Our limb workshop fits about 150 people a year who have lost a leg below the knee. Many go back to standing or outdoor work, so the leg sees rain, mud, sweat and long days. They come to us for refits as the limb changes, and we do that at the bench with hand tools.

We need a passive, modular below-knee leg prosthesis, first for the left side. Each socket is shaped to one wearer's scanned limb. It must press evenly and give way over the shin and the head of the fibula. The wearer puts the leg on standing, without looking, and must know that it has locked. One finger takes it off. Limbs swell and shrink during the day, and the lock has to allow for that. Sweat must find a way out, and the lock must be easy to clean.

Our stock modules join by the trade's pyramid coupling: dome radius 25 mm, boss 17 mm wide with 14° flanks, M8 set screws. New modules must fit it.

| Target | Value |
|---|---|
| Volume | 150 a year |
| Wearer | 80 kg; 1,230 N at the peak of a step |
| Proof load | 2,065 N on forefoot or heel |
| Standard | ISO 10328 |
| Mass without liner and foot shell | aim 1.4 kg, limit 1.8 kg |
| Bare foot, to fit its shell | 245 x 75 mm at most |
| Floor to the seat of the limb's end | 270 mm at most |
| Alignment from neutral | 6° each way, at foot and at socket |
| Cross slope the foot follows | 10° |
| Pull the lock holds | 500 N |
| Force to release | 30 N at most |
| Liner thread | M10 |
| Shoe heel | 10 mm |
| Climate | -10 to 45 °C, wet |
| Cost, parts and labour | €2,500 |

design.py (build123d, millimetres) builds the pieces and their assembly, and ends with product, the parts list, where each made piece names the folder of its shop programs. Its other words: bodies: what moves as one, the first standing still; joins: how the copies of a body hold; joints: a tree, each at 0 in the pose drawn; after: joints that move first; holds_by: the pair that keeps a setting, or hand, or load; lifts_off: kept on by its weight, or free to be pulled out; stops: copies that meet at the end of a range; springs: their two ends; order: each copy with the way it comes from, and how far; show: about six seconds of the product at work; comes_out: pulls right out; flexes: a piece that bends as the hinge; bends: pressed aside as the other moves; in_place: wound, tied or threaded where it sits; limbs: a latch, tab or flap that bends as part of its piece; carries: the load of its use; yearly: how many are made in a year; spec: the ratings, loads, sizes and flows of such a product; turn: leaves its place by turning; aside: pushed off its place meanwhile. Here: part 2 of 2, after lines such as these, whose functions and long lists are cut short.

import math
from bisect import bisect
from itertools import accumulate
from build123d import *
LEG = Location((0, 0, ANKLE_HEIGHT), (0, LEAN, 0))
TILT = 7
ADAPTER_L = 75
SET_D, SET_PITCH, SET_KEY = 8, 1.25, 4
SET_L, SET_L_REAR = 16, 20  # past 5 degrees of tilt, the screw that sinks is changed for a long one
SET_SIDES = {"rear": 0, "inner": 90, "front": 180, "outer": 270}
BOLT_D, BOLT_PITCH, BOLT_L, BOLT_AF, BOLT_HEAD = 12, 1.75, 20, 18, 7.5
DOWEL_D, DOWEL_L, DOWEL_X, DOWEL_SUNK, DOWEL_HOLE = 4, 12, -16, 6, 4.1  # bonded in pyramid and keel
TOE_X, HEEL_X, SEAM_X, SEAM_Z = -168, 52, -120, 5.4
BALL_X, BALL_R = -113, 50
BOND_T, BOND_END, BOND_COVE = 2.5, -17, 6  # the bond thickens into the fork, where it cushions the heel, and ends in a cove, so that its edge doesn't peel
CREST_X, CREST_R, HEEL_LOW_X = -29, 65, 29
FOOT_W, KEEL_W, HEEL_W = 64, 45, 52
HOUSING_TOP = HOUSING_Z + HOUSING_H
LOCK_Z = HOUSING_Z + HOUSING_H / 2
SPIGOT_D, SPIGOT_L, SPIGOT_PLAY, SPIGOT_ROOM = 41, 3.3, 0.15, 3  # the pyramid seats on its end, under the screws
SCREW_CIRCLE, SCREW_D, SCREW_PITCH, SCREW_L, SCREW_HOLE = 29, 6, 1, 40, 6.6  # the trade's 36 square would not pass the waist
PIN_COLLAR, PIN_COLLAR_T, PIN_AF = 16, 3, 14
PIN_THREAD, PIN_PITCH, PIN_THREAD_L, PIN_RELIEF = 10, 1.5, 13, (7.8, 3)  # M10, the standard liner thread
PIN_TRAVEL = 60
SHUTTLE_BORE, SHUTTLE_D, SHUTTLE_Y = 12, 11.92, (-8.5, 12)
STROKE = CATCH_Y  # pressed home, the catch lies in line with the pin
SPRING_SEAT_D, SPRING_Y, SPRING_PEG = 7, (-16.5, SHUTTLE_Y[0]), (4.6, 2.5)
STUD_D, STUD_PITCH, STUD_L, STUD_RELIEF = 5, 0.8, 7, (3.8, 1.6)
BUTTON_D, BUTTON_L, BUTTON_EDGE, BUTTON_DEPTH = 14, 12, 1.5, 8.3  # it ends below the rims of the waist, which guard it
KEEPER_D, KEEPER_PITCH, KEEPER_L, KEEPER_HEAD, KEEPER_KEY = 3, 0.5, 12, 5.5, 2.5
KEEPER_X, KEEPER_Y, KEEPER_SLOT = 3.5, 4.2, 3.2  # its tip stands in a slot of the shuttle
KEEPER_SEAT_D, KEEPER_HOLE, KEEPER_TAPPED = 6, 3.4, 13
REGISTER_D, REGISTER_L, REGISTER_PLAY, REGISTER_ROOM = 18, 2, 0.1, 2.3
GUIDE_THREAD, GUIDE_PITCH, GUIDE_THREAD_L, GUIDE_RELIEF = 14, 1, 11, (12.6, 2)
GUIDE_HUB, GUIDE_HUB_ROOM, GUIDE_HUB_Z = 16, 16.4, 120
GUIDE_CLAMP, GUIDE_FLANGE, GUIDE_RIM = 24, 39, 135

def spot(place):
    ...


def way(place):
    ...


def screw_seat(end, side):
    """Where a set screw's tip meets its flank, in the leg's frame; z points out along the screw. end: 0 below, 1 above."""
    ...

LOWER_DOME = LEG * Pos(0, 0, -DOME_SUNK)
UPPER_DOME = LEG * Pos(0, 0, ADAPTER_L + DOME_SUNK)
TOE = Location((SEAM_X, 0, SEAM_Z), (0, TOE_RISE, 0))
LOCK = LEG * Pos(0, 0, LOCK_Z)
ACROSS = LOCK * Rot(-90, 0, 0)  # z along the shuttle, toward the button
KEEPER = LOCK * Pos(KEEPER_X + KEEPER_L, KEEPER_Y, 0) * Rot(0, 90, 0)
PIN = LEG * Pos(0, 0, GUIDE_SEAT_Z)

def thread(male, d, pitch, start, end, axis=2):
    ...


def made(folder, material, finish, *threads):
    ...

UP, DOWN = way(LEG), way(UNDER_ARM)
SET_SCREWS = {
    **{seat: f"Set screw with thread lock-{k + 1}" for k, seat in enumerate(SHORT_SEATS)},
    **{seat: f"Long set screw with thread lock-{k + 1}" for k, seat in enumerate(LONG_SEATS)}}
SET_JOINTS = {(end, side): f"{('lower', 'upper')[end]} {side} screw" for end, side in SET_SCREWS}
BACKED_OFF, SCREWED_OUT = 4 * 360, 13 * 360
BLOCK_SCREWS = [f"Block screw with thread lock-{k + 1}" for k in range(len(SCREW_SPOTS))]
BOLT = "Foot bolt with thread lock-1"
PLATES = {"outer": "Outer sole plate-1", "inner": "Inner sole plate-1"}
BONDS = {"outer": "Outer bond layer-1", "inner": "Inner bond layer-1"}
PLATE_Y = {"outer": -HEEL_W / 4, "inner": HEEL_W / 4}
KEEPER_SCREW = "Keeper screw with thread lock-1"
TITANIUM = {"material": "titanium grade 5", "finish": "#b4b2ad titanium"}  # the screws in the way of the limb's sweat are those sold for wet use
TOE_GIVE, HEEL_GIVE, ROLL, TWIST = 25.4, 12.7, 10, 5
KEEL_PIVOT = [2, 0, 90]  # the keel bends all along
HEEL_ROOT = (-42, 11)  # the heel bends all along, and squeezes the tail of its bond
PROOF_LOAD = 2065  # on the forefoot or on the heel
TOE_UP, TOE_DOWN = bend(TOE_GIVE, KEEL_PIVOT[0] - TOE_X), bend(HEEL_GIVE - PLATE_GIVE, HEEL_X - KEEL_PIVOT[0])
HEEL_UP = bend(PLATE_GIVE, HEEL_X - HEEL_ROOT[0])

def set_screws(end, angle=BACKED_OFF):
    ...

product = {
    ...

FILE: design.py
    "pieces": {
        "Outer sole plate": made("outer_sole_plate", "aluminium 7075-T6", "#26282b paint"),
        "Inner sole plate": made("inner_sole_plate", "aluminium 7075-T6", "#26282b paint"),
        "Keel": made("keel", "aluminium 7075-T6", "#26282b paint"),
        "Toe cap": made("toe_cap", "PA12", "#202326 plastic"),
        "Foot pyramid": made("foot_pyramid", "stainless steel 420", "#9b9893 stainless steel"),
        "Double adapter": made("double_adapter", "aluminium 7075-T6", "#6f6b65 aluminium"),
        "Socket pyramid": made("socket_pyramid", "stainless steel 420", "blackened steel"),
        "Lock housing": made("lock_housing", "aluminium 6061-T6", "#14171a aluminium",
                             {**thread(False, KEEPER_D, KEEPER_PITCH, 0, 0), "from": [SHUTTLE_BORE / 2, KEEPER_Y, LOCK_Z], "to": [KEEPER_TAPPED, KEEPER_Y, LOCK_Z]}),
        "Lock spring": made("lock_spring", "stainless spring steel 301", "stainless steel"),
        "Lock shuttle": made("lock_shuttle", "stainless steel 420", "stainless steel",
                             thread(True, STUD_D, STUD_PITCH, SHUTTLE_Y[1] + STUD_RELIEF[1], SHUTTLE_Y[1] + STUD_L, axis=1)),
        "Release button": made("release_button", "PA6", "black plastic", thread(False, STUD_D, STUD_PITCH, 0, BUTTON_DEPTH)),
        "Socket frame": made("socket_frame", "PA12", "#0e1213 paint"),
        "Socket anchor": made("socket_anchor", "aluminium 7075-T6", "aluminium", thread(False, GUIDE_THREAD, GUIDE_PITCH, HOUSING_TOP - REGISTER_L, GUIDE_HUB_Z)),
        "Inner socket": made("inner_socket", "LDPE", "#c9ccc6 plastic"),
        "Pin guide": made("pin_guide", "aluminium 7075-T6", "#14171a aluminium",
                          thread(True, GUIDE_THREAD, GUIDE_PITCH, GUIDE_HUB_Z - GUIDE_THREAD_L, GUIDE_HUB_Z - GUIDE_RELIEF[1])),
        "Lock pin": made("lock_pin", "stainless steel 420", "stainless steel",
                         thread(True, PIN_THREAD, PIN_PITCH, PIN_COLLAR_T + PIN_RELIEF[1], PIN_COLLAR_T + PIN_THREAD_L)),
        "Dowel": {"bought": f"ISO2338 {DOWEL_D}x{DOWEL_L}", "finish": "stainless steel"},
        "Foot washer": {"bought": f"ISO7089 M{BOLT_D}", "finish": "#b5a565 steel"},
        "Foot bolt with thread lock": {"bought": f"ISO4017 M{BOLT_D}x{BOLT_L} 8.8", "finish": "#b5a565 steel"},
        "Set screw with thread lock": {"bought": f"ISO4026 M{SET_D}x{SET_L} titanium grade 5", **TITANIUM},
        "Long set screw with thread lock": {"bought": f"ISO4026 M{SET_D}x{SET_L_REAR} titanium grade 5", **TITANIUM},
        "Block screw with thread lock": {"bought": f"ISO4762 M{SCREW_D}x{SCREW_L} titanium grade 5", **TITANIUM},
        "Keeper screw with thread lock": {"bought": f"ISO4762 M{KEEPER_D}x{KEEPER_L} A2", "finish": "stainless steel"},
        **{name: {"bought": "two-part urethane rubber adhesive, 50 Shore A, with primer", "material": "rubber", "finish": "black rubber", "grams": 13}
           for name in ("Outer bond layer", "Inner bond layer")},
    },
    "bodies": {
        "foot": ["Keel-1", *BONDS.values(), *PLATES.values(), "Toe cap-1", "Toe cap-2"],
        "ankle": ["Foot pyramid-1", "Dowel-1", "Foot washer-1", BOLT],
        "adapter": ["Double adapter-1"],
        **{SET_JOINTS[seat]: [copy] for seat, copy in SET_SCREWS.items()},
        "socket": ["Socket pyramid-1", "Lock housing-1", "Lock spring-1", KEEPER_SCREW, "Socket frame-1", "Socket anchor-1", *BLOCK_SCREWS,
                   "Inner socket-1", "Pin guide-1"],
        "shuttle": ["Lock shuttle-1", "Release button-1"],
        "pin": ["Lock pin-1"],
    },
    "joins": [
        *[[BONDS[side], leaf, "glue"] for side, plate in PLATES.items() for leaf in ("Keel-1", plate)],
        *[[f"Toe cap-{k}", leaf, "glue"] for k, side in ((1, "inner"), (2, "outer")) for leaf in ("Keel-1", PLATES[side])],
        *[["Dowel-1", seat, "glue"] for seat in ("Foot pyramid-1", "Keel-1")],  # retaining compound, which takes up its play and seals its hole
        ["Socket anchor-1", "Socket frame-1", "glue"],  # on a flamed and primed seat; the block screws clamp the frame as well
        ["Release button-1", "Lock shuttle-1", "glue"],  # thread lock
        ["Pin guide-1", "Socket anchor-1", "glue"],  # weak thread lock, which the key undoes
    ],
    "joints": [
        # turn: toe up and down; lean: roll onto one edge; tilt: twist about the upright
        {"name": "keel flex", "type": "ball", "on": "foot", "moves": "ankle", "at": KEEL_PIVOT, "axis": [0, -1, 0], "flexes": "Keel-1",
         "range": {"turn": [-TOE_DOWN, TOE_UP], "lean": [-ROLL, ROLL], "tilt": [-TWIST, TWIST]}},
        # A receiver lifts off its dome once its screws are backed off. No turn is set here: that is the play of the loose boss
        *[{"name": name, "type": "ball", "on": on, "moves": moves, "at": spot(dome), "axis": UP, "after": set_screws(end), "lifts_off": True,
           "range": {"tilt": [-TILT, TILT], "lean": [-TILT, TILT], "turn": [-2, 2]}, "holds_by": ["Double adapter-1", pyramid]}
          for end, name, on, moves, dome, pyramid in (
              (0, "lower pyramid", "ankle", "adapter", LOWER_DOME, "Foot pyramid-1"),
              (1, "upper pyramid", "adapter", "socket", UPPER_DOME, "Socket pyramid-1"))],
        *[{"name": name, "type": "screw", "on": "adapter", "moves": name, "at": spot(LEG * screw_seat(*seat)), "axis": way(LEG * screw_seat(*seat)),
           "pitch": SET_PITCH, "range": [0, SCREWED_OUT], "comes_out": True} for seat, name in SET_JOINTS.items()],
        {"name": "release", "type": "slide", "on": "socket", "moves": "shuttle", "at": spot(LOCK), "axis": [0, -1, 0], "range": [0, STROKE]},
        {"name": "lock pin", "type": "slide", "on": "socket", "moves": "pin", "at": spot(PIN), "axis": UP, "range": [0, PIN_TRAVEL],
         "after": {"release": STROKE}, "comes_out": True, "holds_by": ["Lock shuttle-1", "Lock pin-1"]},
    ],
    "stops": [
        *[{"joint": "release", "at": at, "between": ["Lock shuttle-1", KEEPER_SCREW]} for at in (0, STROKE)],
        {"joint": "lock pin", "at": 0, "between": ["Lock pin-1", "Pin guide-1"]},
    ],
    "limbs": [
        {"name": f"{side} heel", "of": plate, "box": [[HEEL_ROOT[0], -FOOT_W, -1], [HEEL_X + 1, FOOT_W, 20]],
         "at": [HEEL_ROOT[0], PLATE_Y[side], HEEL_ROOT[1]], "axis": [0, -1, 0], "range": [0, HEEL_UP]} for side, plate in PLATES.items()],
    "bends": [[BONDS[side], plate] for side, plate in PLATES.items()],
    "springs": [{"copy": "Lock spring-1", "from": ["socket", spot(ACROSS * Pos(0, 0, SPRING_Y[0]))], "to": ["shuttle", spot(ACROSS * Pos(0, 0, SPRING_Y[1]))]}],
    # Torques in N m: foot bolt 60, set screws 15, block screws 12, pin guide 3, keeper screw 0.6
    # Pyramids and foot washer are laid in jointing compound, which keeps water out from between steel and aluminium
    "order": [
        {"group": "foot", "steps": [
            {"put": ["Keel-1"]},
            {"put": list(BONDS.values()), "in_place": "poured"},
            {"put": list(PLATES.values()), "from": [0, 0, -1], "travel": 30},
            {"put": ["Toe cap-1", "Toe cap-2"], "from": way(TOE * Rot(0, -90, 0)), "travel": 60}]},
        {"put": ["@foot"]},
        {"group": "pyramid", "steps": [{"put": ["Foot pyramid-1"]}, {"put": ["Dowel-1"], "from": DOWN, "travel": 15}]},
        {"put": ["@pyramid"], "from": UP, "travel": 20},
        {"put": ["Foot washer-1"], "path": [[5 * v for v in DOWN], [0, -50, 0]]},
        {"put": [BOLT], "path": [[(BOLT_L + 1) * v for v in DOWN], [0, -50, 0]]},
        {"put": ["Double adapter-1"], "from": UP, "travel": 30},
        *[{"put": [SET_SCREWS[0, side]], "from": way(LEG * screw_seat(0, side)), "travel": 25} for side in SET_SIDES],
        {"group": "frame", "steps": [{"put": ["Socket frame-1"]}, {"put": ["Socket anchor-1"], "from": UP, "travel": 310}]},
        {"group": "socket", "steps": [
            {"put": ["Lock housing-1"]},
            {"put": ["Socket pyramid-1"], "from": DOWN, "travel": 20},
            {"put": ["@frame"], "from": UP, "travel": 20},
            {"put": BLOCK_SCREWS, "from": UP, "travel": 340},
            {"put": ["Inner socket-1"], "from": UP, "travel": 300},
            {"put": ["Pin guide-1"], "from": UP, "travel": 320},
            # the lock goes in, and comes out for cleaning, from outside
            {"put": ["Lock spring-1"], "from": [0, 1, 0], "travel": 50},
            {"group": "shuttle", "steps": [{"put": ["Lock shuttle-1"]}, {"put": ["Release button-1"], "from": [0, 1, 0], "travel": 10}]},
            {"put": ["@shuttle"], "from": [0, 1, 0], "travel": 45},
            {"put": [KEEPER_SCREW], "from": way(KEEPER), "travel": 30}]},
        {"put": ["@socket"], "from": UP, "travel": 30},
        *[{"put": [SET_SCREWS[1, side]], "from": way(LEG * screw_seat(1, side)), "travel": 25} for side in SET_SIDES],
        {"put": ["Lock pin-1"], "from": UP, "travel": 340, "aside": {copy: [0, -STROKE, 0] for copy in ("Lock shuttle-1", "Release button-1")}},
    ],
    "show": [
        {"move": {"outer heel": HEEL_UP, "inner heel": HEEL_UP, "keel flex.turn": -TOE_DOWN}, "seconds": 0.5},
        {"move": {"outer heel": 0, "inner heel": 0, "keel flex.turn": TOE_UP}, "seconds": 0.9},
        {"move": {"keel flex.turn": 0, "keel flex.lean": ROLL, "keel flex.tilt": TWIST}, "seconds": 0.5},
        {"move": {"keel flex.lean": -ROLL, "keel flex.tilt": -TWIST}, "seconds": 0.6},
        {"move": {"keel flex.lean": 0, "keel flex.tilt": 0, **set_screws(0), **set_screws(1)}, "seconds": 0.5},
        {"move": {"lower pyramid.lean": -TILT, "upper pyramid.lean": TILT}, "seconds": 0.5},
        {"move": {"lower pyramid.lean": TILT, "upper pyramid.lean": 0}, "seconds": 0.6},
        {"move": {"lower pyramid.lean": 0, "lower pyramid.tilt": TILT, "upper pyramid.tilt": -TILT}, "seconds": 0.5},
        {"move": {"lower pyramid.tilt": 0, "upper pyramid.tilt": 0}, "seconds": 0.4},
        {"move": {**set_screws(0, 0), **set_screws(1, 0), "release": STROKE}, "seconds": 0.4},
        {"move": {"lock pin": PIN_TRAVEL}, "seconds": 0.4},
        {"move": {"lock pin": 0}, "seconds": 0.3},
        {"move": {"release": 0}, "seconds": 0.2},
    ],
    "carries": [{"on": ["Socket frame-1"], "newtons": 1230}],  # a wearer of 80 kg at the peak of a step, or one of 125 kg standing
    "spec": {
        "grams": 1400,
        "use": "worn, outdoor", "celsius": [-10, 45],
        "mates": [["Lock pin-1", f"M{PIN_THREAD}"]],
        "loads": [{"on": "Keel-1", "newtons": PROOF_LOAD, "way": [0, 0, 1], "at": [BALL_X, 0, SEAM_Z + BOND_T]},
                  *[{"on": plate, "newtons": PROOF_LOAD / len(PLATES), "way": [0, 0, 1], "at": [HEEL_LOW_X, PLATE_Y[side], 0]} for side, plate in PLATES.items()]],
        # The limb's air and sweat leave past the pin, through the corners of the guide's hexagon, and by the well's drain
        "flows": [{"of": "air", "bar": 0.3, "in": spot(LEG * Pos(PIN_COLLAR, 0, GUIDE_RIM)), "out": spot(LEG * Pos(-SPIGOT_D / 2, 0, ADAPTER_L + 1.5))}],
    },
}
